**Product**
A hand-operated bottle-top dispenser for 1 to 10 mL. It screws onto a reagent bottle; the user lifts to fill and presses to deliver. It is sold with a 1 L bottle.

**Who needs it, and why**
Teaching, water and quality laboratories add the same reagent dozens of times a day. Pouring and pipetting are slow and expose hands to the liquid.

**Dosing**
- Any dose from 1 to 10 mL, on a scale in 0.2 mL steps
- Delivered dose within 0.1 mL of the setting
- User can correct the dose by at least 0.1 mL either way
- Lift and press with water: 20 N at most
- A 40 N jerk at the end of the lift must not shift the setting
- No drip after the dose

**Size and fit**
- Bottle neck GL45: thread 45 x 4, bore 30 mm, 24 mm from rim to a 59 mm bead
- Air inlet takes filters and drying tubes with a male luer (6 % taper)
- Top at its highest: 650 mm above the bench at most, on the 1 L bottle
- Outlet at least 130 mm from the bottle's axis, and able to face any way
- Mass without bottle: 450 g at most

**Environment**
- Water, ethanol, bleach and hydrochloric acid, dilute and concentrated, at 15 to 40 °C
- Contents shielded from daylight
- Steam at 121 °C, assembled and empty
- Piston removable for cleaning with no more than a screwdriver, and refitted without recalibration

**Business**
- 20,000 a year for at least five years
- Factory cost: 40 euros, tooling included
- We are an ordinary laboratory-ware maker with machining, sheet metal, casting, plastics and rubber moulding, glass, ceramics and finishing, in house or at regular suppliers. Standard parts are bought in.

# The design

**What the bench asks of it**

Three loads matter. The hand presses the head with up to 20 N, along the axis. It may jerk the head against its upper stop with 40 N. And the user pushes a cap onto a nozzle that stands far out to one side. Steam at 121 °C rules out ABS and leaves polyethylene too soft, so most outer pieces are polypropylene (PP). The reagents rule out ordinary metals and leave rubber doubtful wherever liquid goes.

**Bore against height**

A bore of 11.3 mm has an area of 100.3 mm², so a 100 mm stroke sweeps 10.03 mL and each 0.2 mL is 2 mm of scale. An 8 mm bore would need a stroke of 199 mm. The pump would stand 99 mm taller at rest and rise 99 mm further, to about 760 mm, over the 650 mm limit. A 16 mm bore needs only 50 mm, but then half a millimetre of misreading is 0.1 mL, the whole allowance. At 11.3 mm it is 0.05 mL.

The bottle helps with height too. Square, 100 mm across, with 3.5 mm walls, it holds 1 L at a depth of about 121 mm. A round one of that width would need 147 mm.

**Setting and correcting the dose**

A stop on a screw thread could set the dose finely, but 90 mm of travel at 1.5 mm pitch is 60 turns. I use a slider in a slot of the sleeve. Inside, a segment meets the underside of a fixed stop ring; outside, a pointer reads the scale. An M3 knob pinches the sleeve's wall between them. With 100 N mm on the knob the clamp is about 120 N, allowing for friction on the washer. Two faces at a friction of 0.2 then hold 48 N. The panel leans with the moulding draft, so the clamped wall is even.

The jerk runs from the segment through stop ring, guard tube, upper ring, valve block, union nut and adapter into the bottle, and never through the glass cylinder. The guard is glass-filled PP, because its length sets the stroke and it grows far less with heat than plain PP.

For correction, an 18 x 1 screw holds the piston's core in a mount in the sleeve's head. One turn moves 1 mm, or 0.1 mL. A nut locks it. The mount screws down until its rim seats, so the piston comes out and returns with its setting.

**A dry rubber ring behind a wet PTFE skin**

A rubber piston seal would have to suit whichever reagent is in the bottle. PTFE suits them all but creeps. So a PTFE jacket, closed at the wet end, carries a sealing land of 11.38 mm, 0.08 mm tight in the honed glass. A rubber O-ring inside keeps it pressed outwards and stays dry. The core is stainless tube, 10 x 2 mm and 175.5 mm long: 50.3 mm² x 175.5 mm is 70 g, where a solid bar would be 110 g for the hand to lift.

The borosilicate cylinder is ground to 14.8 mm and pressed 25 mm deep into the PTFE block's 14.7 mm bore. Heat will slacken that fit, so an O-ring under the stop ring, squeezed from 2 to 1.5 mm, keeps the glass on the block's floor.

**Valves that unscrew whole**

Seats cut in the block would be simpler, but a worn one would scrap it. Each valve is an ETFE cartridge with an alumina seat and ball, sealed by an O-ring jacketed in FEP. The inlet ball closes by weight and lifts 1.0 mm.

The outlet lies on its side and needs a spring. Coiled from 0.3 mm wire and compressed 2 mm, it gives 0.39 N. The ball seals on a 4.12 mm circle, or 13.3 mm², so it opens at 0.29 bar. Stainless with a PTFE coat would be far cheaper, but a flaw in the coat would expose steel to acids and bleach, and the brief asks for both. So the wire is platinum-iridium, 90 parts to 10. It takes about 0.21 g, which is several euros of a 40 euro budget. I assumed a shear modulus of 80 GPa, against 70 GPa for stainless spring steel, so the spring has 11.5 working coils where steel would need 10. The first springs have to confirm the force.

**On the neck and out over the vessel**

The pump's union nut could go straight onto the glass. The PTFE flange would then have to seal and turn on a glass rim. A separate adapter gives it a flat moulded rim, a sharp bead that seals on the bottle, and a lip that leads drips back inside. With the nut slack, the spout aims anywhere.

An FEP tube carries liquid to a nozzle 150.5 mm from the axis. A push of 20 N there makes 2.5 N m at the housing wall, 124.5 mm away, so the arm is a channel, deepest at its root. Its nose holds the nozzle by a collar, which keeps cap forces off the tube. Air enters through the block and a female luer at the back.

**Forty euros and 25 moulded pieces**

Twenty-five pieces are moulded. At an assumed 15,000 euros a mould, spread over 100,000 dispensers, their tooling is under 4 euros each, with the bottle's mould and the seats' die still to add; machining those pieces at even 2 euros apiece would spend 50. Moulding asks for 0.5° of draft in the long bores, splits for outside threads and unscrewing cores for inside ones. No seam may cross a barb or an O-ring's seat.

PTFE does not flow into a mould, so block and jacket are turned from rod. The glass cylinder is cut from tube, ground and honed. The amber bottle is blown, the seats are pressed, fired and ground, and the FEP tubes are cut from extruded stock. Balls, O-rings, outlet spring, M3 screw, washer and threaded insert are bought.

**Building it up**

The two cartridges come first. The inlet valve goes into the block, the union nut drops over it, and the housing is pressed on and traps the nut. Outlet valve and vent port follow, then glass, guard and upper ring. The sleeve, with its slider, goes over the guard before the stop ring closes the top. The piston screws in through the head and the top cap snaps on, followed by the spout, arm, tip cap and filling tube. The top cap comes off once more while the dose is trimmed by weighing.

**Against the brief**

Range: met, as the slider gives 0.65 to 10.03 mL for the 1 to 10 mL asked. Scale: 51 ticks, 0.2 mL apart, but still without figures, which must be marked on the sleeve before release. Dose within 0.1 mL: to be tested by weighing. Correction: met, 1.5 turns or 0.15 mL each way against 0.1 mL. Hand force: estimated at up to 15 N lifting and 18 N pressing, to be tested. Setting under a 40 N jerk: to be tested, since 48 N rests on an assumed friction. No drip: to be tested; the spring's tolerance may move the opening pressure between about 0.13 and 0.46 bar.

GL45: met, as the adapter's cap is 23 mm deep where the neck leaves 24 mm, and its 29 mm lip enters the 30 mm bore. Luer: met, 4.29 mm at the mouth with a 6 % taper. Height: met, 562 mm raised against 650 mm. Reach: met, 150.5 mm against 130 mm, facing any way. Mass: estimated at 360 g, to be weighed. Bottle: met, 1 L below the shoulder. Daylight: amber glass, transmission to be tested.

Reagents: to be tested over time, concentrated hydrochloric acid and bleach included; the only metal in the liquid is platinum-iridium, which resists each of them. Steam: to be tested, with the knob slack so that the clamped wall does not creep. Cleaning: met in layout, as a blade levers the cap off and fingers unscrew the mount; that the dose returns unchanged is to be tested. Cost: not costed, so pieces, tooling and assembly have to be added up against the 40 euros before release; moulding and stock tube serve it, but the dearer spring takes several euros and the relief valve adds to that.

Some weak spots remain. Nothing stops a user from pressing with the tip capped, which can spray acid. Before release, a relief valve must lead that liquid back into the bottle; its opening pressure and its place in the block have to be worked out, and it adds a cartridge. The outlet ball will still trap pressure in a capped spout, so the cap must let that off before it comes free. Priming strokes go into a beaker, as there is no return to the bottle, and about 33 µL above the outlet passage must be swept clear of air. Pushing the tip cap on with 18 N, or pulling it off with 12 N, can tip even a full bottle, so the other hand must hold the arm. Before release, the cap must be made to screw on instead, so that nothing pushes or pulls at the arm; the nozzle then has to be kept from turning. The model doesn't have these changes yet: it still has a push-on cap that doesn't let off pressure, and it lacks the relief valve.

design.py (build123d, millimetres) builds the pieces and their assembly, and ends with product, the parts list, where each made piece names the folder of its shop programs. Its other words: bodies: what moves as one, the first standing still; joins: how the copies of a body hold; joints: a tree, each at 0 in the pose drawn; after: joints that move first; holds_by: the pair that keeps a setting, or hand, or load; loose: taken away before the rest moves; stops: copies that meet at the end of a range; springs: their two ends; order: each copy with the way it comes from, and how far; show: about six seconds of the product at work; comes_out: pulls right out; slings: cloth or cord fast to two bodies; in_place: wound, tied or threaded where it sits; yearly: how many are made in a year; spec: the ratings, loads, sizes and flows of such a product; fills: oil, gas, sand, potting or vacuum in a vessel, not drawn. Part 1 of 2:

FILE: design.py
"""Bottle-top dispenser, 1 to 10 mL, on a square 1 L amber bottle."""
from math import cos, hypot, radians, sin, sqrt, tan

from build123d import *


DRAFT = 0.5
SLOPE = tan(radians(DRAFT))
GRIP = 0.1  # interference of the press fits
UP = (Align.CENTER, Align.CENTER, Align.MIN)

# Threads, as diameter and pitch
GL45 = (45, 4)
BLOCK_THREAD = (32, 1.5)
PORT_THREAD = (12, 1)
NUT_THREAD = (10, 1)
GUARD_THREAD = (20, 1.5)
HEAD_THREAD = (42, 1)
TRIM_THREAD = (18, 1)  # one turn trims the dose by 0.1 mL
VENT_THREAD = (6, 1)

# O-rings, as bore and cord
SMALL_O_RING, CYLINDER_O_RING = (7.5, 1.5), (12, 2)

# Bottle with a GL45 neck: bore 30, and 24 clear from rim to bead
BOTTLE_SIDE, BOTTLE_CORNER, BOTTLE_WALL, BOTTLE_H = 100, 16, 3.5, 227.5
LABEL_FROM, LABEL_TO, LABEL_DEPTH = 41, 137, 1
NECK_BORE, NECK_H, BEAD_D, BEAD_H = 30, 24, 59, 7.5
SHOULDER_R, SHOULDER_Z, SHOULDER_ROUND, WAIST_R, BEAD_Z = 66, 149, 42, 26, BOTTLE_H - NECK_H - BEAD_H
BOTTLE_HEEL, HEEL_R, HEEL_H, BOTTLE_TURN = 5.5, 57, 9, 30

# Adapter: GL45 cap below, GL45 neck above
ADAPTER_D, ADAPTER_DEPTH, ADAPTER_H, ADAPTER_NECK_H, ADAPTER_BORE = 54, 23, 25.5, 12.5, 36
SEAL_D, SEAL_H, DRIP_LIP_D, DRIP_LIP_H, DRIP_LIP_T = 39, 0.5, 29, 3, 1.2
KNURL_D, KNURL_H, KNURLS = 56.4, 6, 80

# Base (a GL45 union nut), housing and upper ring
RIB_D, RIB_W, RIBS, RING_D = 52, 3.6, 20, 50.2
BASE_H, BASE_DEPTH, BASE_THREAD_L, BASE_RIB_FROM = 17, 15, 12, 1.5
HOUSING_D, HOUSING_H, HOUSING_WALL, HOUSING_BEAD, WINDOW_RIM = 52, 37, 2.2, 1.2, 1.6
WEB_TURNS, WEB_T, WEB_H, KEY_W, KEY_DEPTH, KEY_H = (60, 120, 240, 300), 1.5, 34, 2.5, 2, 12
SOCKET_PLAY, CRUSH, CRUSH_R = 0.15, 0.06, 0.6
RING_H, RING_DEPTH, RING_TOP_D = 15.5, 13, 42

# Valve block
BLOCK_H, BLOCK_THREAD_L, RELIEF_W, RELIEF_D = 54, 10, 3, 29.6
FLANGE_D, FLANGE_H, JOURNAL_D, JOURNAL_H = 41.5, 3.5, 35, 5.9  # the flange passes the crests of the base's GL45 thread, 42.3 across
PORT_D, PORT_DEPTH, PORT_THREAD_L = 11, 9.5, 8
PASSAGE_D, OUTLET_H, FLOOR_H = 2.5, 21, 29  # so narrow that the liquid drives air ahead of it

# Vent, which ends in a female luer for a filter or drying tube
VENT_D, VENT_X, VENT_H, VENT_TAP_L, VENT_DRILL_L = 2, 9.3, 17, 5.5, 8
VENT_STEM_L, VENT_BODY_D, VENT_BODY_L, VENT_HEAD_AF, VENT_HEAD_H = 4, 7.5, 10.3, 8, 2.2
LUER_D, LUER_TAPER, LUER_L = 4.29, 0.06, 9

# Valves
BALL_D, SEAT_D, SEAT_H, SEAT_BORE, SEAT_MOUTH = 4.76, 6, 3, 3, 4.6  # the ball is a stock 3/16 inch
SEAT_ANGLE = radians(30)
SEAT_CONE_H = (SEAT_MOUTH - SEAT_BORE) / 2 / tan(SEAT_ANGLE)
BALL_H = SEAT_H - SEAT_MOUTH / 2 / tan(SEAT_ANGLE) + BALL_D / 2 / sin(SEAT_ANGLE)
GLAND_H, NOSE_L, HEX_FROM, HEX_TO, HEX_AF, NUT_THREAD_L = 1.25, 3.5, 10.5, 14.5, 13, 7
VALVE_ROOM_D, VALVE_BORE, SPIGOT_L, INLET_DEPTH = 5.2, 2.2, 8, 9.7
SPACER_D, SPACER_H, SPACER_BORE, BAR_W, BAR_H = 6.2, 2.5, 4.2, 1.2, 1.5
SPRING_D, SPRING_WIRE, SPRING_COILS, SPRING_FREE, SPRING_L = 3.6, 0.3, 11.5, 11, 9
SPRING_FROM = BALL_H + sqrt(BALL_D**2 - (SPRING_D - 2 * SPRING_WIRE) ** 2) / 2
INLET_LIFT, OUTLET_LIFT = INLET_DEPTH - SPACER_H - BALL_H - BALL_D / 2, 1.2
NUT_D, NUT_L = 13, 15

# Cylinder and piston: 11.3 x 100 sweeps 10.03 mL
BORE, STROKE, GLASS_D, GLASS_MOUTH, GLASS_MOUTH_L = 11.3, 100, 15, 12.6, 3
GLASS_SEAT_D, GLASS_SEAT_L, GLASS_LEAD, GLASS_RUN_OUT, GLASS_PROUD = 14.8, BLOCK_H - FLOOR_H, 0.3, 6, 0.5
JACKET_D, JACKET_L, JACKET_END, JACKET_END_D = 11.1, 60, 3, 11.24  # the core swells its shank to 11.2
LAND_D, LAND_W, LAND_RAMP = 11.38, 1.6, 1.2
CORE_D, CORE_WALL, CORE_CHAMFER, CORE_KNURL, CORE_NOSE_D, CORE_NOSE_L, GROOVE_W = 10, 2, 0.4, 11, 9.4, 8, 2
LAND_AT = JACKET_END + CORE_NOSE_L / 2
GUARD_D, GUARD_FOOT_D, GUARD_FOOT_H = 21.5, 29, 2.5
STOP_D, STOP_H, STOP_DEPTH, CUSHION_D, CUSHION_H = 30.6, 11, 7, 16.6, 1.5

# Piston mount and calibration
SPANNER_AF, HEX_KEY_AF, HEX_KEY_DEPTH = 24, 10, 4  # one tube spanner fits stop ring and calibration nut
MOUNT_H, MOUNT_WALL, MOUNT_RIM_D, MOUNT_RIM_H, BOSS_H = 10.5, 2.4, 44, 3.5, 8
TRIM_L, TRIM_DROP, SOCKET_DEPTH, JAM_NUT_H = 18, 2.5, 12, 5

# Sleeve, with its head and cap
SLEEVE_D, SLEEVE_BORE, SLEEVE_FLOOR, FOOT_H, SLEEVE_TURN = 36.8, 30.8, 2, 3, -65
HEAD_D, HEAD_FROM, HEAD_TO, HEAD_CHAMFER, HEAD_THREAD_FROM = 48, 122, 141.5, 4, 134
HEAD_BORE = 40.6  # the bore and the channel's corners lie inside the crests of the head's thread, 40.9 across
LIP_D, LIP_H, BARB, BARB_FROM, BARB_RAMP = 44.4, 5, 0.4, 2.3, 0.6
PANEL_Y, PANEL_W, PANEL_WALL, CHANNEL_W = 20.5, 19.6, 2.8, 15
SLOT_X, SLOT_W, SLOT_FROM, SLOT_TO = 3, 5, 7.5, 115.5
FULL_MARK, DIVISIONS, TICK_X, TICK_W, TICK_DEPTH = 13.5, 50, -1.4, 0.5, 0.3
CAP_H, CAP_SKIRT, CAP_WALL, CAP_TOP_D, DISC_D, DISC_T, PLUG_D = 15.5, 9.5, 2.4, 38, 27.5, 1, 22
CAP_LUGS, CAP_LUG_ARC = 4, 10
PLUG_L = CAP_WALL - DISC_T + 0.2
TAB_W, TAB_H, TAB_T = 19, 13, 1.2
PEG_D, PEG_X, PEG_H, PEG_END = 2.5, 5, 7, 20

# Volume slider
POINTER_W, POINTER_H, POINTER_T, POINTER_NOSE, POINTER_SHIFT = 9.6, 13, 2, 8.5, 0.7
SEGMENT_W, SEGMENT_H, SEGMENT_T, SEGMENT_DEPTH, SHELF_H, TONGUE_H = 8, 16, 3.6, 5.8, 6, 7
KNOB_D, KNOB_TIP_D, KNOB_L, FLUTES = 10.2, 8.6, 13.5, 12
SCREW_D, SCREW_PITCH, SCREW_L, SCREW_OUT, INSERT_D, INSERT_L, WASHER_T = 3, 0.5, 20, 11, 4, 4, 0.5
SLIDER_TRAVEL = SLOT_TO - FULL_MARK - POINTER_NOSE

# Spout, on FEP tube 6 x 4, which stretches over its barbs and is drawn unstretched
TUBE_D, TUBE_BORE, REACH, BEND_R = 6, 4, 150.5, 16
TUBE_DROP, FILL_L, FILL_SLANT = 26, 230, 30
TUBE_BARB, TUBE_BARB_L, TUBE_STEM = 4.4, 2.8, 4.02
ARM_R, ARM_DROP, ARM_WALL, NOSE_DROP = 10, 9.5, 1.8, 34
NOSE_SLOT_FROM, NOSE_SLOT_DROP = 127, 19
CATCH_X, CATCH_L, COLLAR_DROP, COLLAR_H, NECK_D, CLIP_BITE = 20, 3.5, 28, 1.6, 5, 0.4
ARM_ROWS = [*((x, ARM_R, ARM_DROP) for x in (13.2, 22, 31, 40)), (52, 9.9, 9.5), (64, 9.7, 9.5), (76, 8.6, 8.8),
            (88, 7, 7.8), (100, 5.8, 7), (112, 5.3, 7), (123, 5.3, 7.3), (REACH - BEND_R, 5.3, 7.6)]  # reach, crown radius, legs
BEND_ROWS = [(0, 5.3, 7.6), (22.5, 5.4, 7.6), (45, 5.5, 7.4), (67.5, 5.6, 6.6), (90, 5.75, 5.6)]  # turn, crown radius, legs
NOSE_R, NOSE_LEGS = 6.2, 4.6
NOZZLE_L, NOZZLE_SHANK, NOZZLE_BORE = 18.5, 6, 1.6
TAPER, TAPER_L = 0.1, 6.5  # the seat of the tip cap, on the diameter
TIP_CAP_D, TIP_CAP_L, TIP_CAP_DROP, TIP_CAP_NECK = 8.2, 15, 35.5, 7.6
EYE_D, EYE_H, EYE_DROP, CORD_D = 13.6, 2.4, 38, 1.8
CORD_KNEE, CORD_KNEE_R, CORD_ENTRY, CORD_ENTRY_R = (30, 3), 58, 60.5, 12
ANCHOR_X = 42  # the tether's second eye, on the tube

# Heights above the bench
ADAPTER_Z = BOTTLE_H - ADAPTER_DEPTH
BLOCK_Z = ADAPTER_Z + ADAPTER_H + ADAPTER_NECK_H
BASE_Z = BLOCK_Z + FLANGE_H - BASE_DEPTH
HOUSING_Z = BLOCK_Z + JOURNAL_H
OUTLET_Z, FLOOR_Z, GUARD_Z = BLOCK_Z + OUTLET_H, BLOCK_Z + FLOOR_H, BLOCK_Z + BLOCK_H
RING_Z = GUARD_Z + GUARD_FOOT_H - RING_DEPTH  # it clamps only the guard, and stands 0.6 clear of the housing
SLEEVE_Z = RING_Z + RING_H + 3
STOP_Z = SLEEVE_Z + FULL_MARK + SHELF_H + STROKE
MOUNT_Z = SLEEVE_Z + HEAD_TO + LIP_H - MOUNT_H
GUARD_L = STOP_Z + STOP_DEPTH - GUARD_Z
GLASS_L = GUARD_Z + GUARD_L + GLASS_PROUD - FLOOR_Z
CORE_L = MOUNT_Z - TRIM_DROP + SOCKET_DEPTH - FLOOR_Z - JACKET_END
PORT_X = BLOCK_THREAD[0] / 2 - PORT_DEPTH
TUBE_X = PORT_X + HEX_TO + NUT_THREAD_L

# The scale's face leans with the draft of the bore, so that the slider clamps an even wall
PANEL = Plane((0, -PANEL_Y, 0), x_dir=(1, 0, 0), z_dir=(0, -1, -SLOPE))


def half_section(*points, rounds=None):
    """Half the section of a round piece, from (radius, height); rounds gives a radius for the corners of that number."""
    with BuildSketch(Plane.XZ) as section:
        Polygon(*points, align=None)
        for corner, radius in (rounds or {}).items():
            fillet(section.vertices().sort_by_distance(points[corner])[0], radius)
    return section.sketch


def grip_ribs(count, across, width, height, start=0):
    with BuildPart() as ribs:
        with BuildSketch(Plane.XY.offset(start)):
            with PolarLocations(across / 2 - 0.8, count):
                Rectangle(1.6, width)
        extrude(amount=height, taper=DRAFT)
    return ribs.part


def arch(plane, radius, legs):
    """A round crown on legs that spread by one degree."""
    foot = radius + legs * tan(radians(1))
    with BuildSketch(plane) as section:
        with BuildLine():
            crown = CenterArc((0, 0), radius, 1, 178)
            Polyline(crown @ 1, (-foot, -legs), (foot, -legs), crown @ 0)
        make_face()
    return section.sketch


def plain_tube(outside, bore, length):
    with BuildPart() as tube:
        with BuildSketch():
            Circle(outside / 2)
            Circle(bore / 2, mode=Mode.SUBTRACT)
        extrude(amount=length)
    return tube.part


def hexagon(across, height, start=0, taper=0, blunt=False):
    with BuildPart() as prism:
        with BuildSketch(Plane.XY.offset(start)):
            RegularPolygon(across / 2, 6, major_radius=False)
            if blunt:
                Circle(0.54 * across, mode=Mode.INTERSECT)
        extrude(amount=height, taper=taper)
    return prism.part


def barbed(root, length):
    """The outline of a spigot for the tube: a stem that only steadies it, and the barb that grips and seals."""
    stem, end = TUBE_STEM / 2, root + length
    return (stem, root), (stem, end - TUBE_BARB_L - 0.2), (TUBE_BARB / 2, end - TUBE_BARB_L), (TUBE_BORE / 2 - 0.1, end)


def make_o_ring(bore, cord):
    with BuildPart() as ring:
        Torus((bore + cord) / 2, cord / 2)
    return ring.part


def bottle_body(inset, outline):
    """A square with a sunk label band, cut to a round heel and shoulder. The mould parts through two corners."""
    levels = [(inset, 0), (LABEL_FROM - 1, 0), (LABEL_FROM + 1, LABEL_DEPTH), (LABEL_TO - 1, LABEL_DEPTH), (LABEL_TO + 1, 0), (BOTTLE_H + 2, 0)]
    with BuildPart() as body:
        for z, sunk in levels:
            with BuildSketch(Plane.XY.offset(z)):
                side = BOTTLE_SIDE - 2 * (inset + sunk)
                RectangleRounded(side, side, BOTTLE_CORNER - inset - sunk, rotation=45)
        loft(ruled=True)
        fillet(body.edges().group_by(Axis.Z)[0], BOTTLE_HEEL - inset)
        revolve(outline, Axis.Z, mode=Mode.INTERSECT)
        shoulder = body.edges().filter_by_position(Axis.Z, LABEL_TO + 2, BOTTLE_H).filter_by(GeomType.BSPLINE)
        fillet([edge for edge in shoulder if hypot(*tuple(edge % 0.5)[:2]) > 0.5], 14 - inset)
    return body.part


def bottle_outside():
    neck, bead, top = GL45[0] / 2, BEAD_D / 2, BEAD_Z + BEAD_H
    return bottle_body(0, half_section((0, -1), (HEEL_R, -1), (SHOULDER_R, HEEL_H), (SHOULDER_R, SHOULDER_Z), (WAIST_R, BEAD_Z - 4), (WAIST_R, BEAD_Z),
                                       (bead, BEAD_Z + 1), (bead, top - 1), (neck, top), (neck, BOTTLE_H), (0, BOTTLE_H),
                                       rounds={3: SHOULDER_ROUND, 4: 4, 6: 2, 7: 2, 9: 0.8}))


def make_bottle():
    bore, wall = NECK_BORE / 2, BOTTLE_WALL
    room = half_section((0, 0.5), (HEEL_R - wall, 0.5), (SHOULDER_R - wall, HEEL_H + 1.5), (SHOULDER_R - wall, SHOULDER_Z - 1.5),
                        (WAIST_R - wall, BEAD_Z - 5.5), (WAIST_R - wall, BEAD_Z + 3), (bore, BEAD_Z + BEAD_H + 4), (bore, BOTTLE_H + 1), (0, BOTTLE_H + 1),
                        rounds={3: SHOULDER_ROUND - wall, 4: 7.5, 5: 6, 6: 6})
    with BuildPart() as bottle:
        add(bottle_outside())
        add(bottle_body(wall, room), mode=Mode.SUBTRACT)
    return bottle.part


def make_adapter():
    """A sharp bead beds on the bottle's rim. The funnel's lip hangs into the neck, and leads drips past that joint."""
    r, thread, bore, top = ADAPTER_D / 2, GL45[0] / 2, ADAPTER_BORE / 2, ADAPTER_H + ADAPTER_NECK_H
    seal, ceiling, lip, tip = SEAL_D / 2, ADAPTER_DEPTH + SEAL_H, DRIP_LIP_D / 2, ADAPTER_DEPTH - DRIP_LIP_H
    with BuildPart() as adapter:
        revolve(half_section((thread + 1.6, 0), (r + 0.6, 0), (r + 0.5, KNURL_H), (r, KNURL_H + 1), (r - 0.2, ADAPTER_H), (thread, ADAPTER_H),
                             (thread, top - 0.4), (thread - 0.4, top), (bore, top), (bore - 0.15, ADAPTER_H + 2), (lip - DRIP_LIP_T - 0.2, ADAPTER_DEPTH + 2),
                             (lip - DRIP_LIP_T, tip), (lip - 0.2, tip), (lip, ceiling), (seal - 0.6, ceiling), (seal - 0.1, ADAPTER_DEPTH),
                             (seal + 0.1, ADAPTER_DEPTH), (seal + 0.6, ceiling), (thread, ceiling), (thread, KNURL_H + 2), (thread + 1.5, KNURL_H),
                             rounds={4: 2, 9: 1, 13: 0.4, 18: 0.4}), Axis.Z)
        add(grip_ribs(KNURLS, KNURL_D, 1.1, KNURL_H - 0.3))
    return adapter.part


def make_base():
    """Above the thread, the block's flange turns in a plain recess."""
    r, thread, recess, hole = RING_D / 2, GL45[0] / 2, FLANGE_D / 2 + 0.25, JOURNAL_D / 2 + 0.2
    with BuildPart() as base:
        revolve(half_section((thread + 0.4, 0), (r - 0.6, 0), (r, 0.8), (r - 0.15, BASE_H), (hole, BASE_H), (hole, BASE_DEPTH), (recess, BASE_DEPTH),
                             (recess + 0.05, BASE_THREAD_L), (thread, BASE_THREAD_L), (thread, 0.4), rounds={6: 0.2, 8: 0.4}), Axis.Z)
        add(grip_ribs(RIBS, RIB_D, RIB_W, BASE_H - BASE_RIB_FROM - 0.2, start=BASE_RIB_FROM))
    return base.part


def housing_window(inside):
    """The arm's way in, so far from the axis."""
    return Plane((-inside, 0, OUTLET_H - JOURNAL_H), x_dir=(0, -1, 0), z_dir=(-1, 0, 0))


def housing_room():
    """All that is hollow, but for the socket that carries the arm, the webs that grip the block, and the key."""
    r, block = HOUSING_D / 2 - HOUSING_WALL, BLOCK_THREAD[0] / 2
    with BuildPart() as room:
        revolve(half_section((0, HOUSING_WALL), (r - 0.2, HOUSING_WALL), (r + 0.2, HOUSING_H), (0, HOUSING_H), rounds={1: 1}), Axis.Z)
        extrude(arch(housing_window(0), ARM_R + HOUSING_WALL, OUTLET_H), amount=HOUSING_D, mode=Mode.SUBTRACT)
        Cone(block + 0.1, block + 0.1 + HOUSING_H * SLOPE, HOUSING_H, align=UP)
        foot, top = WEB_T / 2, WEB_T / 2 - WEB_H * SLOPE
        for turn in WEB_TURNS:
            with BuildSketch(Plane.YZ.rotated((0, 0, turn)).offset(block - GRIP / 2)):
                Polygon((-foot, 0), (foot, 0), (top, WEB_H), (-top, WEB_H), align=None)
            extrude(amount=r, mode=Mode.SUBTRACT)
        with BuildSketch():
            with Locations((0, block - KEY_DEPTH + 0.2)):
                Rectangle(KEY_W, 3 * KEY_DEPTH, align=(Align.CENTER, Align.MIN))
        extrude(amount=KEY_H, taper=DRAFT, mode=Mode.SUBTRACT)
    return room.part


def arm_socket():
    """Crush ribs with a lead-in bear on the crown, the flanks and both legs of the arm's root."""
    rib = half_section((0, 0), (0.1, 0), (CRUSH_R, -1.5), (CRUSH_R + HOUSING_D / 2 * SLOPE, -HOUSING_D / 2), (0, -HOUSING_D / 2))
    out = CRUSH_R - CRUSH
    places = [((ARM_R + out) * cos(radians(turn)), (ARM_R + out) * sin(radians(turn))) for turn in (10, 90, 170)]
    places += [(side * (ARM_R - 1), -ARM_DROP - out) for side in (1, -1)]
    with BuildPart() as socket:
        extrude(arch(housing_window(ARM_R), ARM_R + SOCKET_PLAY, ARM_DROP + SOCKET_PLAY), amount=HOUSING_D / 2, taper=-DRAFT)
        for across, up in places:
            mouth = housing_window(sqrt((HOUSING_D / 2 + 0.7) ** 2 - across**2)) * Pos(across, up)
            revolve(mouth * rib, mouth.z_axis, mode=Mode.SUBTRACT)
    return socket.part


def housing_pockets():
    """Cored from below: a window for each of the arm's barbs, and a drain between its legs."""
    with BuildPart() as pockets:
        with BuildSketch():
            with Locations((-CATCH_X + CATCH_L / 2, ARM_R + 1.5), (-CATCH_X + CATCH_L / 2, -ARM_R - 1.5)):
                Rectangle(CATCH_L + 0.7, 3.2)
        extrude(amount=OUTLET_H - JOURNAL_H, taper=DRAFT)
        with BuildSketch():
            Rectangle(HOUSING_D, 2 * (ARM_R - HOUSING_WALL), align=(Align.MAX, Align.CENTER))
            Circle(HOUSING_D / 2 - HOUSING_WALL - 0.4, mode=Mode.INTERSECT)
        extrude(amount=OUTLET_H - JOURNAL_H - ARM_DROP + 0.5, taper=DRAFT)
    return pockets.part


def make_housing():
    r, crest, bead = HOUSING_D / 2, HOUSING_D / 2 + 0.9, 2 * HOUSING_BEAD
    with BuildPart() as housing:
        extrude(arch(housing_window(CATCH_X), ARM_R + WINDOW_RIM, ARM_DROP + WINDOW_RIM), amount=r)
        Cylinder(r + 0.7, HOUSING_H, align=UP, mode=Mode.INTERSECT)
        revolve(half_section((0, 0), (crest, 0), (crest, bead), (r, bead), (r, HOUSING_H - bead), (crest, HOUSING_H - bead), (crest, HOUSING_H), (0, HOUSING_H),
                             rounds=dict.fromkeys((1, 2, 5, 6), 0.8)), Axis.Z)
        add(housing_room(), mode=Mode.SUBTRACT)
        add(arm_socket(), mode=Mode.SUBTRACT)
        add(housing_pockets(), mode=Mode.SUBTRACT)
        with Locations(Plane((0, 0, VENT_H - JOURNAL_H), z_dir=(1, 0, 0))):
            Cylinder(VENT_BODY_D / 2 + 0.3, HOUSING_D, align=UP, mode=Mode.SUBTRACT)
    return housing.part


def make_upper_ring():
    r, thread, hole, skirt = RING_D / 2, BLOCK_THREAD[0] / 2, GUARD_D / 2 + 0.2, RING_H - 3
    with BuildPart() as ring:
        add(grip_ribs(RIBS, RIB_D, RIB_W, skirt))
        revolve(half_section((0, 0), (r + 2, 0), (r + 2, skirt - 2), (r - 0.6, skirt), (0, skirt)), Axis.Z, mode=Mode.INTERSECT)
        revolve(half_section((r - 2.2, 0), (r, 0), (r - 0.15, skirt), (RING_TOP_D / 2, RING_H), (hole, RING_H), (hole, RING_DEPTH),
                             (thread, RING_DEPTH), (thread, 0.5), (thread + 2, 0.5), (thread + 2.15, RING_DEPTH), (r - 4.9, RING_DEPTH),
                             (r - 2.35, skirt - 1.2), rounds={3: 3, 6: 0.6, 9: 0.6}), Axis.Z)
    return ring.part


def make_valve_block():
    r, thread_from = BLOCK_THREAD[0] / 2, BLOCK_H - BLOCK_THREAD_L
    inlet, outlet = Plane.XY, Plane((-r, 0, OUTLET_H), z_dir=(1, 0, 0))
    with BuildPart() as block:
        revolve(half_section((0, 0), (FLANGE_D / 2, 0), (FLANGE_D / 2, FLANGE_H), (JOURNAL_D / 2, FLANGE_H), (JOURNAL_D / 2, JOURNAL_H), (r, JOURNAL_H),
                             (r, thread_from - RELIEF_W), (RELIEF_D / 2, thread_from - RELIEF_W), (RELIEF_D / 2, thread_from), (r, thread_from),
                             (r, BLOCK_H - 1), (r - 1, BLOCK_H), (0, BLOCK_H)), Axis.Z)
        seat = (GLASS_SEAT_D - GRIP) / 2
        revolve(half_section((0, FLOOR_H), (seat, FLOOR_H), (seat, BLOCK_H - 1), (seat + 0.5, BLOCK_H), (0, BLOCK_H)), Axis.Z, mode=Mode.SUBTRACT)
        with Locations(inlet, outlet):
            Cylinder(PORT_D / 2, PORT_DEPTH, align=UP, mode=Mode.SUBTRACT)
            Cylinder(PORT_THREAD[0] / 2, PORT_THREAD_L, align=UP, mode=Mode.SUBTRACT)
        Cylinder(PASSAGE_D / 2, FLOOR_H, align=UP, mode=Mode.SUBTRACT)
        with Locations(outlet):
            Cylinder(PASSAGE_D / 2, r, align=UP, mode=Mode.SUBTRACT)
        with Locations((VENT_X, 0, 0)):
            Cylinder(VENT_D / 2, VENT_H, align=UP, mode=Mode.SUBTRACT)
        with Locations(Plane((r, 0, VENT_H), z_dir=(-1, 0, 0))):
            Cylinder((VENT_THREAD[0] - VENT_THREAD[1]) / 2, VENT_DRILL_L, align=UP, mode=Mode.SUBTRACT)
            Cylinder(VENT_THREAD[0] / 2, VENT_TAP_L, align=UP, mode=Mode.SUBTRACT)
        # Keyway for the housing
        with BuildSketch(Plane.XZ.offset(KEY_DEPTH - r)):
            with Locations((0, JOURNAL_H + BLOCK_H / 2)):
                SlotCenterToCenter(BLOCK_H, KEY_W, rotation=90)
        extrude(amount=-r, mode=Mode.SUBTRACT)
    return block.part


def make_vent_port():
    """Screws into the block through the housing's back wall."""
    stem, r, top = VENT_THREAD[0] / 2, VENT_BODY_D / 2, VENT_BODY_L + VENT_HEAD_H
    with BuildPart() as port:
        revolve(half_section((0, -VENT_STEM_L), (stem - 0.5, -VENT_STEM_L), (stem, 0.5 - VENT_STEM_L), (stem, 0), (r, 0), (r, VENT_BODY_L), (0, VENT_BODY_L)), Axis.Z)
        add(hexagon(VENT_HEAD_AF, VENT_HEAD_H, start=VENT_BODY_L, blunt=True))
        revolve(half_section((0, -VENT_STEM_L), (VENT_D / 2, -VENT_STEM_L), (VENT_D / 2 + 0.2, top - LUER_L - 1), ((LUER_D - LUER_L * LUER_TAPER) / 2, top - LUER_L),
                             (LUER_D / 2, top), (0, top)), Axis.Z, mode=Mode.SUBTRACT)
    return port.part


def valve_body(nut_thread_l, seat_depth, room_l, pocket_l=0):
    """A cartridge with its seat pressed in. It screws down until its nose lands in the port, and the O-ring round the nose seals."""
    r, nose, pilot, shoulder = PORT_THREAD[0] / 2, SMALL_O_RING[0] / 2, PORT_D / 2 - 0.2, HEX_TO + nut_thread_l
    with BuildPart() as body:
        revolve(half_section((0, 0), (nose - 0.1, 0), (nose, GLAND_H), (pilot, GLAND_H), (pilot, NOSE_L - 0.5), (r, NOSE_L), (r, HEX_FROM),
                             *barbed(HEX_FROM, shoulder - HEX_FROM + SPIGOT_L), (0, shoulder + SPIGOT_L)), Axis.Z)
        add(hexagon(HEX_AF, HEX_TO - HEX_FROM, start=HEX_FROM, blunt=True))
        if nut_thread_l:
            with Locations((0, 0, HEX_TO)):
                Cylinder(NUT_THREAD[0] / 2, nut_thread_l, align=UP)
        Cylinder((SEAT_D - GRIP) / 2, seat_depth, align=UP, mode=Mode.SUBTRACT)
        Cone(VALVE_ROOM_D / 2 + 0.2, VALVE_ROOM_D / 2, room_l - pocket_l, align=UP, mode=Mode.SUBTRACT)
        if pocket_l:
            Cylinder(SPRING_D / 2 + 0.2, room_l, align=UP, mode=Mode.SUBTRACT)
        Cone(VALVE_BORE / 2 + 0.3, VALVE_BORE / 2, shoulder + SPIGOT_L, align=UP, mode=Mode.SUBTRACT)
    return body.part


def make_inlet_body():
    """The seat lies deep; the ball's room widens from it to the spacer's press fit."""
    seat, spacer, grip_from = (SEAT_D - GRIP) / 2, (SPACER_D - GRIP) / 2, INLET_DEPTH - SEAT_H + 0.5
    with BuildPart() as body:
        add(valve_body(0, INLET_DEPTH, HEX_TO - 2.5))
        revolve(half_section((0, 0), (spacer + 0.1, 0), (spacer, 0.5), (spacer, SPACER_H), (seat, grip_from), (0, grip_from)), Axis.Z, mode=Mode.SUBTRACT)
    return body.part


def make_outlet_body():
    return valve_body(NUT_THREAD_L, SEAT_H, SPRING_FROM + SPRING_L, pocket_l=1.2)


def make_valve_seat():
    r, bore, mouth = SEAT_D / 2, SEAT_BORE / 2, SEAT_MOUTH / 2
    with BuildPart() as seat:
        revolve(half_section((bore, 0), (r - 0.2, 0), (r, 0.2), (r, SEAT_H - 0.2), (r - 0.2, SEAT_H), (mouth, SEAT_H), (bore, SEAT_H - SEAT_CONE_H)), Axis.Z)
    return seat.part


def make_ball():
    with BuildPart() as ball:
        Sphere(BALL_D / 2)
    return ball.part


def make_ball_spacer():
    """Pressed into the inlet body; its bar keeps the ball in and limits its lift."""
    with BuildPart() as spacer:
        add(plain_tube(SPACER_D, SPACER_BORE, SPACER_H))
        Box(SPACER_D - 1, BAR_W, BAR_H, align=UP)
    return spacer.part


def make_outlet_spring():
    return plain_tube(SPRING_D, SPRING_D - 2 * SPRING_WIRE, SPRING_L)


def make_discharge_nut():
    """Squeezes the tube onto its barb; the ribs stand out of the housing, for the fingers."""
    r, thread, grip = NUT_D / 2, NUT_THREAD[0] / 2, (TUBE_D - GRIP) / 2
    with BuildPart() as nut:
        add(grip_ribs(8, NUT_D + 1.4, 1.4, NUT_L - 0.5))
        revolve(half_section((thread, 0), (r, 0), (r - 0.15, NUT_L), (grip, NUT_L), (grip, NUT_L - 1.5), (grip + 0.2, NUT_L - TUBE_BARB_L),
                             (grip + 0.5, NUT_THREAD_L + 0.6), (thread, NUT_THREAD_L + 0.6)), Axis.Z)
    return nut.part


def glass_seat():
    """The ground end of the glass: a lead-in, the press fit, and a run-out with no step."""
    seat = GLASS_SEAT_D / 2
    return (seat - GLASS_LEAD, 0), (seat, 3 * GLASS_LEAD), (seat, GLASS_SEAT_L), (GLASS_D / 2, GLASS_SEAT_L + GLASS_RUN_OUT)


def make_cylinder():
    with BuildPart() as cylinder:
        revolve(half_section((BORE / 2, 0), *glass_seat(), (GLASS_D / 2, GLASS_L), (GLASS_MOUTH / 2, GLASS_L), (BORE / 2, GLASS_L - GLASS_MOUTH_L)), Axis.Z)
    return cylinder.part


def make_guard():
    r, thread, bore, thread_from = GUARD_D / 2, GUARD_THREAD[0] / 2, GLASS_D / 2 + 0.15, GUARD_L - STOP_DEPTH - 2
    with BuildPart() as guard:
        revolve(half_section((bore + GUARD_L * SLOPE, 0), (GUARD_FOOT_D / 2, 0), (GUARD_FOOT_D / 2, GUARD_FOOT_H - 0.15), (r + 1, GUARD_FOOT_H),
                             (r, GUARD_FOOT_H), (r, thread_from - 1), (thread, thread_from), (thread, GUARD_L - 0.8), (thread - 0.8, GUARD_L), (bore, GUARD_L)), Axis.Z)
    return guard.part


def make_stop_ring():
    """Seats on the guard. The O-ring in its ceiling keeps the glass's ground end pressed on the block's floor, where it seals."""
    thread, hole, recess, ceiling = GUARD_THREAD[0] / 2, GLASS_MOUTH / 2, CUSHION_D / 2, STOP_DEPTH + GLASS_PROUD + CUSHION_H
    with BuildPart() as ring:
        Cone(STOP_D / 2, STOP_D / 2 - 0.05, 3, align=UP)
        add(hexagon(SPANNER_AF, STOP_H, taper=DRAFT))
        revolve(half_section((0, 0), (thread, 0), (thread, STOP_DEPTH), (recess, STOP_DEPTH), (recess, ceiling), (hole, ceiling), (hole, STOP_H), (0, STOP_H),
                             rounds={4: 0.4}), Axis.Z, mode=Mode.SUBTRACT)
    return ring.part


def make_piston_jacket():
    """Closed at the wet end. The O-ring inside keeps its land pressed on the glass, and stays dry; the rest only guides."""
    r, end, land, bore = JACKET_D / 2, JACKET_END_D / 2, LAND_D / 2, (CORE_D - GRIP) / 2
    low, high = LAND_AT - LAND_W / 2, LAND_AT + LAND_W / 2
    with BuildPart() as jacket:
        revolve(half_section((0, 0), (end - 0.2, 0), (end, 0.6), (end, low - LAND_RAMP), (land, low), (land, high), (r, high + LAND_RAMP), (r, JACKET_L),
                             (bore + 0.3, JACKET_L), (bore, JACKET_L - 0.5), (bore, JACKET_END), (0, JACKET_END)), Axis.Z)
    return jacket.part


def make_piston_core():
    """Its nose stands clear of the jacket, and carries the O-ring in a groove."""
    r, nose, root, edge = CORE_D / 2, CORE_NOSE_D / 2, SMALL_O_RING[0] / 2, CORE_CHAMFER
    low, high = (CORE_NOSE_L - GROOVE_W) / 2, (CORE_NOSE_L + GROOVE_W) / 2
    # Both ends are knurled, to hold in jacket and screw after steam has relaxed them; drawn smooth
    with BuildPart() as core:
        revolve(half_section((r - CORE_WALL, 0), (nose - edge, 0), (nose, edge), (nose, low), (root, low), (root, high), (nose, high), (nose, CORE_NOSE_L),
                             (r, CORE_NOSE_L + 1), (r, CORE_L - edge), (r - edge, CORE_L), (r - CORE_WALL, CORE_L)), Axis.Z)
    return core.part


def make_piston_mount():
    """Fingers screw it down until its rim seats on the head, so the piston comes out and goes back with its calibration."""
    r, rim, boss, wall, top = HEAD_THREAD[0] / 2, MOUNT_RIM_D / 2, TRIM_THREAD[0] / 2, MOUNT_WALL, MOUNT_H + MOUNT_RIM_H
    with BuildPart() as mount:
        revolve(half_section((boss, 0), (r - 0.5, 0), (r, 0.5), (r, MOUNT_H), (rim, MOUNT_H), (rim, MOUNT_H + 1), (r + 0.3, MOUNT_H + 1), (r + 0.2, top),
                             (r - wall + 0.1, top), (r - wall - 0.1, wall), (boss + wall + 0.1, wall), (boss + wall, BOSS_H), (boss, BOSS_H),
                             rounds={9: 0.6, 10: 0.6}), Axis.Z)
        add(grip_ribs(24, MOUNT_RIM_D - 0.2, 2, MOUNT_RIM_H - 0.7, start=MOUNT_H + 0.5))
        with BuildSketch():
            with PolarLocations((r + boss) / 2, 4):
                Rectangle(r - boss - wall, 1.8)
        extrude(amount=BOSS_H - 0.5, taper=1)
    return mount.part


def make_calibration_screw():
    """Holds the piston's core; a hexagon key turns it in the mount."""
    r, socket = TRIM_THREAD[0] / 2, (CORE_D - GRIP) / 2
    with BuildPart() as screw:
        revolve(half_section((socket + 0.5, 0), (r, 0), (r, TRIM_L - 0.5), (r - 0.5, TRIM_L), (0, TRIM_L), (0, SOCKET_DEPTH), (socket, SOCKET_DEPTH),
                             (socket, 1)), Axis.Z)
        add(hexagon(HEX_KEY_AF + 0.1, HEX_KEY_DEPTH, start=TRIM_L - HEX_KEY_DEPTH, taper=-DRAFT), mode=Mode.SUBTRACT)
    return screw.part


def make_calibration_nut():
    """Locks the calibration screw against the mount's boss."""
    with BuildPart() as nut:
        add(hexagon(SPANNER_AF, JAM_NUT_H, taper=DRAFT, blunt=True))
        Cylinder(TRIM_THREAD[0] / 2, JAM_NUT_H, align=UP, mode=Mode.SUBTRACT)
    return nut.part


def sleeve_front(grow):
    """The section of the raised scale panel."""
    half = PANEL_W / 2 + grow
    with BuildSketch() as section:
        Polygon((-half, -PANEL_Y - grow), (half, -PANEL_Y - grow), (half + 1.5, -10), (-half - 1.5, -10), align=None)
        fillet(section.vertices().group_by(Axis.Y)[0], 0.8 + grow)
    return section.sketch


def tab_outline(play):
    with BuildSketch(Plane.XZ) as outline:
        with Locations((0, -play)):
            Rectangle(TAB_W + 2 * play, TAB_H + 2 * play, align=(Align.CENTER, Align.MIN))
        fillet(outline.vertices().group_by(Axis.Y)[-1], 1.8 + play)
    return outline.sketch


def tab_shell(play, proud):
    """The piece of the head's skin that the front tab fills."""
    with BuildPart() as shell:
        extrude(tab_outline(play), amount=HEAD_D)
        Cylinder(HEAD_D / 2 + proud, 3 * TAB_H, mode=Mode.INTERSECT)
        Cylinder(HEAD_D / 2 - TAB_T, 3 * TAB_H, mode=Mode.SUBTRACT)
    return shell.part


def sleeve_room():
    """The guide hole, the bore, the head's thread, and the channel for the stop segment."""
    hole, bore, head, thread, top = GUARD_D / 2 + 0.25, SLEEVE_BORE / 2, HEAD_BORE / 2, HEAD_THREAD[0] / 2, HEAD_TO + LIP_H
    with BuildPart() as room:
        revolve(half_section((0, 0), (hole, 0), (hole, SLEEVE_FLOOR), (bore, SLEEVE_FLOOR), (bore + (HEAD_FROM - 4) * SLOPE, HEAD_FROM - 2),
                             (head - 0.1, HEAD_FROM + 2), (head, HEAD_THREAD_FROM), (thread, HEAD_THREAD_FROM), (thread, top), (0, top)), Axis.Z)
        with BuildSketch(Plane.XY.offset(SLEEVE_FLOOR)) as channel:
            with Locations((0, PANEL_WALL - PANEL_Y - SLEEVE_FLOOR * SLOPE)):
                Rectangle(CHANNEL_W, 8, align=(Align.CENTER, Align.MIN))
            for corner, radius in zip(channel.vertices().group_by(Axis.Y)[0].sort_by(Axis.X), (2, 0.5)):
                fillet(channel.vertices().sort_by_distance(corner)[0], radius)
        extrude(amount=HEAD_FROM + 1, taper=-DRAFT)
    return room.part


def make_sleeve():
    r, head, lip, top = SLEEVE_D / 2, HEAD_D / 2, LIP_D / 2, HEAD_TO + LIP_H
    with BuildPart() as sleeve:
        # Foot bead, barrel, head with its snap lip, and the scale panel with its rebated edges
        with BuildSketch():
            Circle(r + 1.2)
            add(sleeve_front(1))
        extrude(amount=FOOT_H)
        chamfer(sleeve.edges().filter_by(Plane.XY), 0.8)
        revolve(half_section((0, 0), (r, 0), (r, HEAD_FROM - HEAD_CHAMFER), (head, HEAD_FROM), (head, HEAD_TO - 0.3), (head - 0.3, HEAD_TO), (lip, HEAD_TO),
                             (lip, HEAD_TO + BARB_FROM), (lip + BARB, HEAD_TO + BARB_FROM + BARB_RAMP), (lip + BARB, HEAD_TO + 3.3), (lip - 0.2, top), (0, top)), Axis.Z)
        extrude(sleeve_front(0).moved(Pos(Z=1)), amount=HEAD_FROM, dir=PANEL.y_dir)
        with Locations(PANEL * Pos(0, HEAD_FROM - HEAD_CHAMFER, 0.01)):
            Box(PANEL_W, 2 * HEAD_CHAMFER, 5, align=UP, mode=Mode.SUBTRACT)
        with BuildSketch(PANEL.offset(-0.8)):
            with Locations((-PANEL_W / 2, FOOT_H + 0.5), (PANEL_W / 2, FOOT_H + 0.5)):
                Rectangle(2.2, SLOT_TO - FOOT_H - 0.5, align=(Align.CENTER, Align.MIN))
        extrude(amount=1, mode=Mode.SUBTRACT)
        add(sleeve_room(), mode=Mode.SUBTRACT)
        # Slot, and ticks at every 0.2 mL
        with BuildSketch(PANEL.offset(1)):
            with Locations((SLOT_X, SLOT_FROM)):
                Rectangle(SLOT_W, SLOT_TO - SLOT_FROM, align=(Align.CENTER, Align.MIN))
        extrude(amount=-PANEL_WALL - 2, mode=Mode.SUBTRACT)
        with BuildSketch(PANEL.offset(-TICK_DEPTH)):
            for tick in range(DIVISIONS + 1):
                with Locations((TICK_X, FULL_MARK + tick * STROKE / DIVISIONS)):
                    Rectangle(3.4 if tick % 5 else 5 if tick % 10 else 6.8, TICK_W, align=(Align.MAX, Align.CENTER))
        extrude(amount=1, mode=Mode.SUBTRACT)
        # Recess and peg holes for the front tab
        with Locations((0, 0, HEAD_FROM)):
            add(tab_shell(0.1, 1), mode=Mode.SUBTRACT)
        with BuildSketch(Plane.XZ):
            with Locations((-PEG_X, HEAD_FROM + PEG_H), (PEG_X, HEAD_FROM + PEG_H)):
                Circle((PEG_D - GRIP) / 2)
        extrude(amount=head, mode=Mode.SUBTRACT)
        # A notch at the back, at which a blade levers the cap off
        with Locations((0, head, HEAD_TO)):
            Box(6, 2 * (head - lip - 0.2), 3, mode=Mode.SUBTRACT)
    return sleeve.part


def make_front_tab():
    """Its two pegs are pressed into the head from outside."""
    with BuildPart() as tab:
        with BuildSketch(Plane.XZ.offset(PEG_END)):
            with Locations((-PEG_X, PEG_H), (PEG_X, PEG_H)):
                Circle(PEG_D / 2)
        extrude(amount=HEAD_D / 2 - TAB_T - PEG_END)
        chamfer(tab.edges().group_by(Axis.Y)[-1], 0.3)
        add(tab_shell(0, 0.2))
    return tab.part


def make_top_cap():
    """Its lugs and the head's barb meet on ramps, and the skirt bends between the lugs, so that a hand snaps it on and levers it off."""
    r, crest, groove, top = HEAD_D / 2, LIP_D / 2 + 0.05, LIP_D / 2 + BARB + 0.1, CAP_TOP_D / 2
    lug_top = BARB_FROM + BARB_RAMP + 0.1
    lug = half_section((groove, 0), (r - 0.5, 0), (r - 0.5, lug_top), (groove, lug_top), (crest, BARB_FROM), (crest, BARB_FROM - 0.4))
    with BuildPart() as cap:
        revolve(half_section((groove, 0), (r, 0), (r - 0.1, CAP_SKIRT), (top, CAP_H), (DISC_D / 2 + 0.1, CAP_H), (DISC_D / 2 + 0.1, CAP_H - DISC_T),
                             (PLUG_D / 2, CAP_H - DISC_T), (PLUG_D / 2, CAP_H - CAP_WALL), (top - 0.5, CAP_H - CAP_WALL), (groove - 0.2, CAP_SKIRT - 1),
                             (groove, lug_top), rounds={2: 2, 3: 4}), Axis.Z)
        for place in PolarLocations(0, CAP_LUGS, start_angle=-CAP_LUG_ARC / 2):
            revolve(place * lug, Axis.Z, CAP_LUG_ARC)
    return cap.part


def make_top_disc():
    r, plug, catch = DISC_D / 2, PLUG_D / 2 - 0.05, -PLUG_L
    with BuildPart() as disc:
        revolve(half_section((0, -0.8), (plug - 1.1, -0.8), (plug - 1, catch - 2), (plug - 0.2, catch - 2), (plug + BARB, catch - 0.3), (plug + BARB, catch),
                             (plug, catch), (plug, 0), (r, 0), (r, DISC_T), (0, DISC_T + 0.2)), Axis.Z)
    return disc.part


def make_stop_segment():
    """Bridges the slot from inside; its shelf meets the stop ring, and its tongue lies between the pointer's lugs."""
    with BuildPart() as segment:
        with BuildSketch():
            with Locations((0, SHELF_H)):
                Rectangle(SEGMENT_W, SEGMENT_T, align=(Align.CENTER, Align.MAX))
        extrude(amount=-SEGMENT_DEPTH - 2, taper=DRAFT)
        with Locations(Location((-SLOT_X, 0, PANEL_WALL - PANEL_Y), (90, 0, 0))):
            Cylinder(GUARD_D / 2 + 0.6, 2 * SEGMENT_H, mode=Mode.SUBTRACT)
        with BuildSketch():
            with Locations((0, SHELF_H)):
                Rectangle(SEGMENT_W, SEGMENT_H, align=(Align.CENTER, Align.MAX))
        extrude(amount=-SEGMENT_T, taper=DRAFT)
        with BuildSketch():
            Circle(SEGMENT_W / 2 - 0.2)
        extrude(amount=-SEGMENT_DEPTH, taper=1)
        with BuildSketch():
            Rectangle(SLOT_W - 0.2, TONGUE_H - 0.6)
            with GridLocations(SLOT_W - 1.2, TONGUE_H - 0.8, 2, 2):
                Circle(0.4)  # crush ribs, which bed into the pointer's lugs
        extrude(amount=PANEL_WALL - 0.5)
        Cylinder(SCREW_D / 2 + 0.2, 2 * SEGMENT_DEPTH, mode=Mode.SUBTRACT)
        with Locations((0, 0, -SEGMENT_DEPTH)):
            Cylinder(INSERT_D / 2, INSERT_L, align=UP, mode=Mode.SUBTRACT)
    return segment.part


def make_insert():
    return plain_tube(INSERT_D, SCREW_D, -INSERT_L)


def make_pointer():
    """The plate stays clear of the ticks; the arrow ends halfway along the shortest."""
    with BuildPart() as pointer:
        with BuildSketch():
            with Locations((POINTER_SHIFT, 0)):
                RectangleRounded(POINTER_W, POINTER_H, 1)
            with Locations((POINTER_SHIFT - POINTER_W / 2, 0)):
                RegularPolygon(2, 3, rotation=180)
        extrude(amount=POINTER_T, taper=2)
        with BuildSketch(Plane.XY.offset(1.2)):
            with Locations((0, SLOT_FROM - FULL_MARK)):
                Rectangle(SLOT_W - 0.2, FULL_MARK - SLOT_FROM + POINTER_NOSE, align=(Align.CENTER, Align.MIN))
            Rectangle(SLOT_W, TONGUE_H, mode=Mode.SUBTRACT)
        extrude(amount=-3)
        Cylinder(SCREW_D / 2 + 0.2, 4 * POINTER_T, mode=Mode.SUBTRACT)
    return pointer.part


def make_washer():
    return plain_tube(7, SCREW_D + 0.2, WASHER_T)


def make_screw():
    with BuildPart() as screw:
        add(hexagon(5.5, 2))
        with BuildSketch():
            Circle(SCREW_D / 2)
        extrude(amount=-SCREW_L)
    return screw.part


def make_knob():
    r, tip = KNOB_D / 2, KNOB_TIP_D / 2
    with BuildPart() as knob:
        revolve(half_section((0, 0), (r, 0), (tip, KNOB_L), (tip - 1.6, KNOB_L), (tip - 2, KNOB_L - 0.3), (0, KNOB_L - 0.3), rounds={2: 1}), Axis.Z)
        with PolarLocations(r + 0.25, FLUTES):
            with Locations(Plane((0, 0, 1.5), z_dir=(tip - r, 0, KNOB_L))):
                Cylinder(0.8, KNOB_L, align=UP, mode=Mode.SUBTRACT)
        with Locations((0, 0, SCREW_L - SCREW_OUT)):
            add(make_screw(), mode=Mode.SUBTRACT)
    return knob.part


def make_filling_tube():
    """Hangs from z = 0; the slant keeps the bottle's floor from shutting it."""
    with BuildPart() as tube:
        with Locations((0, 0, -FILL_L - TUBE_D)):
            add(plain_tube(TUBE_D, TUBE_BORE, FILL_L + TUBE_D))
        split(bisect_by=Plane((0, 0, -FILL_L), z_dir=(-tan(radians(FILL_SLANT)), 0, 1)))
    return tube.part


def make_discharge_tube():
    with BuildPart() as tube:
        with BuildLine(Plane.XZ):
            FilletPolyline((-TUBE_X, 0), (-REACH, 0), (-REACH, -TUBE_DROP), radius=BEND_R)
        with BuildSketch(Plane.YZ.offset(-TUBE_X)):
            Circle(TUBE_D / 2)
            Circle(TUBE_BORE / 2, mode=Mode.SUBTRACT)
        sweep()
    return tube.part


def make_nozzle():
    """Barbed in the tube's end. The arm's collar lies in its neck and takes the tip cap's push and pull."""
    r, neck, bore, seat = TUBE_D / 2, NECK_D / 2, NOZZLE_BORE / 2, TUBE_DROP - NOSE_DROP
    over, under = TUBE_DROP - COLLAR_DROP + 0.2, TUBE_DROP - COLLAR_DROP - COLLAR_H - 0.2
    with BuildPart() as nozzle:
        revolve(half_section((bore, -NOZZLE_L), (bore + 0.8, -NOZZLE_L), (r - TAPER_L * TAPER / 2, seat - TAPER_L), (r, seat), (r, under), (neck, under),
                             (neck, over), (r, over), (r, 0), *barbed(0, NOZZLE_SHANK), (bore + 0.4, NOZZLE_SHANK), (bore + 0.2, seat - TAPER_L)), Axis.Z)
    return nozzle.part


def arm_beam(inset, past=0):
    """The straight part of the arm, or with an inset the channel in it."""
    with BuildPart() as beam:
        loft([arch(Plane.YZ.offset(-x), radius - inset, legs + past) for x, radius, legs in ARM_ROWS])
    return beam.part


def block_room():
    r = BLOCK_THREAD[0] / 2
    with BuildPart() as room:
        with Locations((0, 0, -ARM_DROP)):
            Cone(r, r + 3 * ARM_R * SLOPE, 3 * ARM_R, align=UP)
    return room.part


def nose_slot():
    """Opens the outside of the bend, where the tube shows."""
    with BuildPart() as slot:
        with BuildSketch(Plane.XY.offset(-NOSE_SLOT_DROP)):
            with Locations((-NOSE_SLOT_FROM, 0)):
                Rectangle(40, TUBE_D + 0.3, align=(Align.MAX, Align.CENTER))
        extrude(amount=NOSE_SLOT_DROP + ARM_R, taper=-DRAFT)
        fillet(slot.edges().filter_by_position(Axis.X, -REACH, 0).filter_by_position(Axis.Z, -NOSE_SLOT_DROP - 1, 0), 2.8)
    return slot.part


def nose_clip(diameter, drop, height):
    """A bore with a slit at its back, narrow enough for the nozzle to snap through."""
    with BuildPart() as clip:
        with BuildSketch(Plane.XY.offset(-drop)):
            with Locations((-REACH, 0)):
                Circle(diameter / 2 + 0.1)
                Rectangle(BEND_R, diameter - CLIP_BITE, align=(Align.MIN, Align.CENTER))
        extrude(amount=height, taper=-DRAFT)
    return clip.part

def make_arm():
    centre = Pos(BEND_R - REACH, 0, -BEND_R)
    bend = [arch(Plane(centre * Rot(Y=-turn) * Pos(Z=BEND_R) * Plane.YZ.location), radius, legs) for turn, radius, legs in BEND_ROWS]
    with BuildPart() as arm:
        add(arm_beam(0))
        loft(bend)
        loft([bend[-1], arch(Plane((-REACH, 0, -NOSE_DROP), x_dir=(0, 1, 0)), NOSE_R, NOSE_LEGS)], ruled=True)
        # Barbs that catch in the housing's socket
        with BuildSketch(Plane.XY.offset(0.3 - ARM_DROP)):
            Polygon((-CATCH_X, ARM_R - 1), (CATCH_L - CATCH_X, ARM_R - 1), (CATCH_L - CATCH_X, ARM_R - 0.2), (0.6 - CATCH_X, ARM_R + 0.8), (-CATCH_X, ARM_R + 0.8),
                    align=None)
            mirror(about=Plane.XZ)
        extrude(amount=ARM_DROP - 1, taper=DRAFT)
        add(arm_beam(ARM_WALL, past=2), mode=Mode.SUBTRACT)
        add(nose_slot(), mode=Mode.SUBTRACT)
        # The legs butt against the valve block
        add(block_room(), mode=Mode.SUBTRACT)
        # The nose clips round tube and nozzle, with a collar between two bores
        add(nose_clip(TUBE_D, COLLAR_DROP, COLLAR_DROP - BEND_R), mode=Mode.SUBTRACT)
        add(nose_clip(NECK_D, COLLAR_DROP, -COLLAR_H), mode=Mode.SUBTRACT)
        add(nose_clip(TUBE_D, COLLAR_DROP + COLLAR_H, COLLAR_DROP - NOSE_DROP), mode=Mode.SUBTRACT)
    return arm.part


def make_tip_cap():
    """Hangs from z = 0; the tether's eye lies in the groove under its rim."""
    r, neck, bore = TIP_CAP_D / 2, TIP_CAP_NECK / 2, (TUBE_D - (TIP_CAP_DROP - NOSE_DROP) * TAPER - 0.02) / 2
    over, under, depth = TIP_CAP_DROP - EYE_DROP + EYE_H / 2, TIP_CAP_DROP - EYE_DROP - EYE_H / 2, TIP_CAP_L - 1.3
    with BuildPart() as cap:
        add(grip_ribs(8, TIP_CAP_D + 0.6, 1.2, 1.5 - TIP_CAP_L - under, start=under))
        revolve(half_section((0, 0), (neck, 0), (neck + 0.4, over + 0.6), (neck + 0.4, over), (neck, over), (neck, under), (r, under),
                             (r - 0.2, -TIP_CAP_L), (0, -TIP_CAP_L), rounds={7: 1.2}), Axis.Z)
        # It wedges on the nozzle's taper, with room to go further
        revolve(half_section((0, 0), (bore, 0), (bore - depth * TAPER / 2, -depth), (0, -depth)), Axis.Z, mode=Mode.SUBTRACT)
    return cap.part


def make_tether():
    """One eye holds the tip cap; the other grips the tube inside the arm."""
    anchor, run = Plane.YZ.offset(REACH - ANCHOR_X), EYE_DROP - TUBE_D / 2 - CORD_D / 2 - 0.2
    with BuildPart() as tether:
        with BuildLine(Plane.XZ) as path:
            Polyline((EYE_D / 2 - 1.5, 0), CORD_KNEE, (CORD_ENTRY, run), (REACH - ANCHOR_X, run))
            fillet(path.vertices().sort_by(Axis.X)[1], CORD_KNEE_R)
            fillet(path.vertices().sort_by(Axis.X)[-2], CORD_ENTRY_R)
        with BuildSketch(Plane(path.wire() @ 0, z_dir=path.wire() % 0)):
            Circle(CORD_D / 2)
        sweep()
        revolve(half_section((TIP_CAP_NECK / 2, -EYE_H / 2), (EYE_D / 2, -EYE_H / 2), (EYE_D / 2, EYE_H / 2), (TIP_CAP_NECK / 2, EYE_H / 2),
                             rounds={1: 1.1, 2: 1.1}), Axis.Z)
        with BuildSketch(anchor):
            with Locations((0, EYE_DROP)):
                Circle(TUBE_D / 2 + CORD_D + 0.5)
                Circle(TUBE_D / 2 - 0.25, mode=Mode.SUBTRACT)
        extrude(amount=1.5, both=True)
    return tether.part


INLET = Location((0, 0, BLOCK_Z + PORT_DEPTH))
OUTLET = Location((-PORT_X, 0, OUTLET_Z), (0, -90, 0))
SLEEVE = Location((0, 0, SLEEVE_Z), (0, 0, SLEEVE_TURN))
SLIDER = SLEEVE * PANEL.location * Pos(SLOT_X, FULL_MARK)
KNOB = SLIDER * Pos(Z=POINTER_T + WASHER_T)
SPOUT = Location((-REACH, 0, OUTLET_Z))
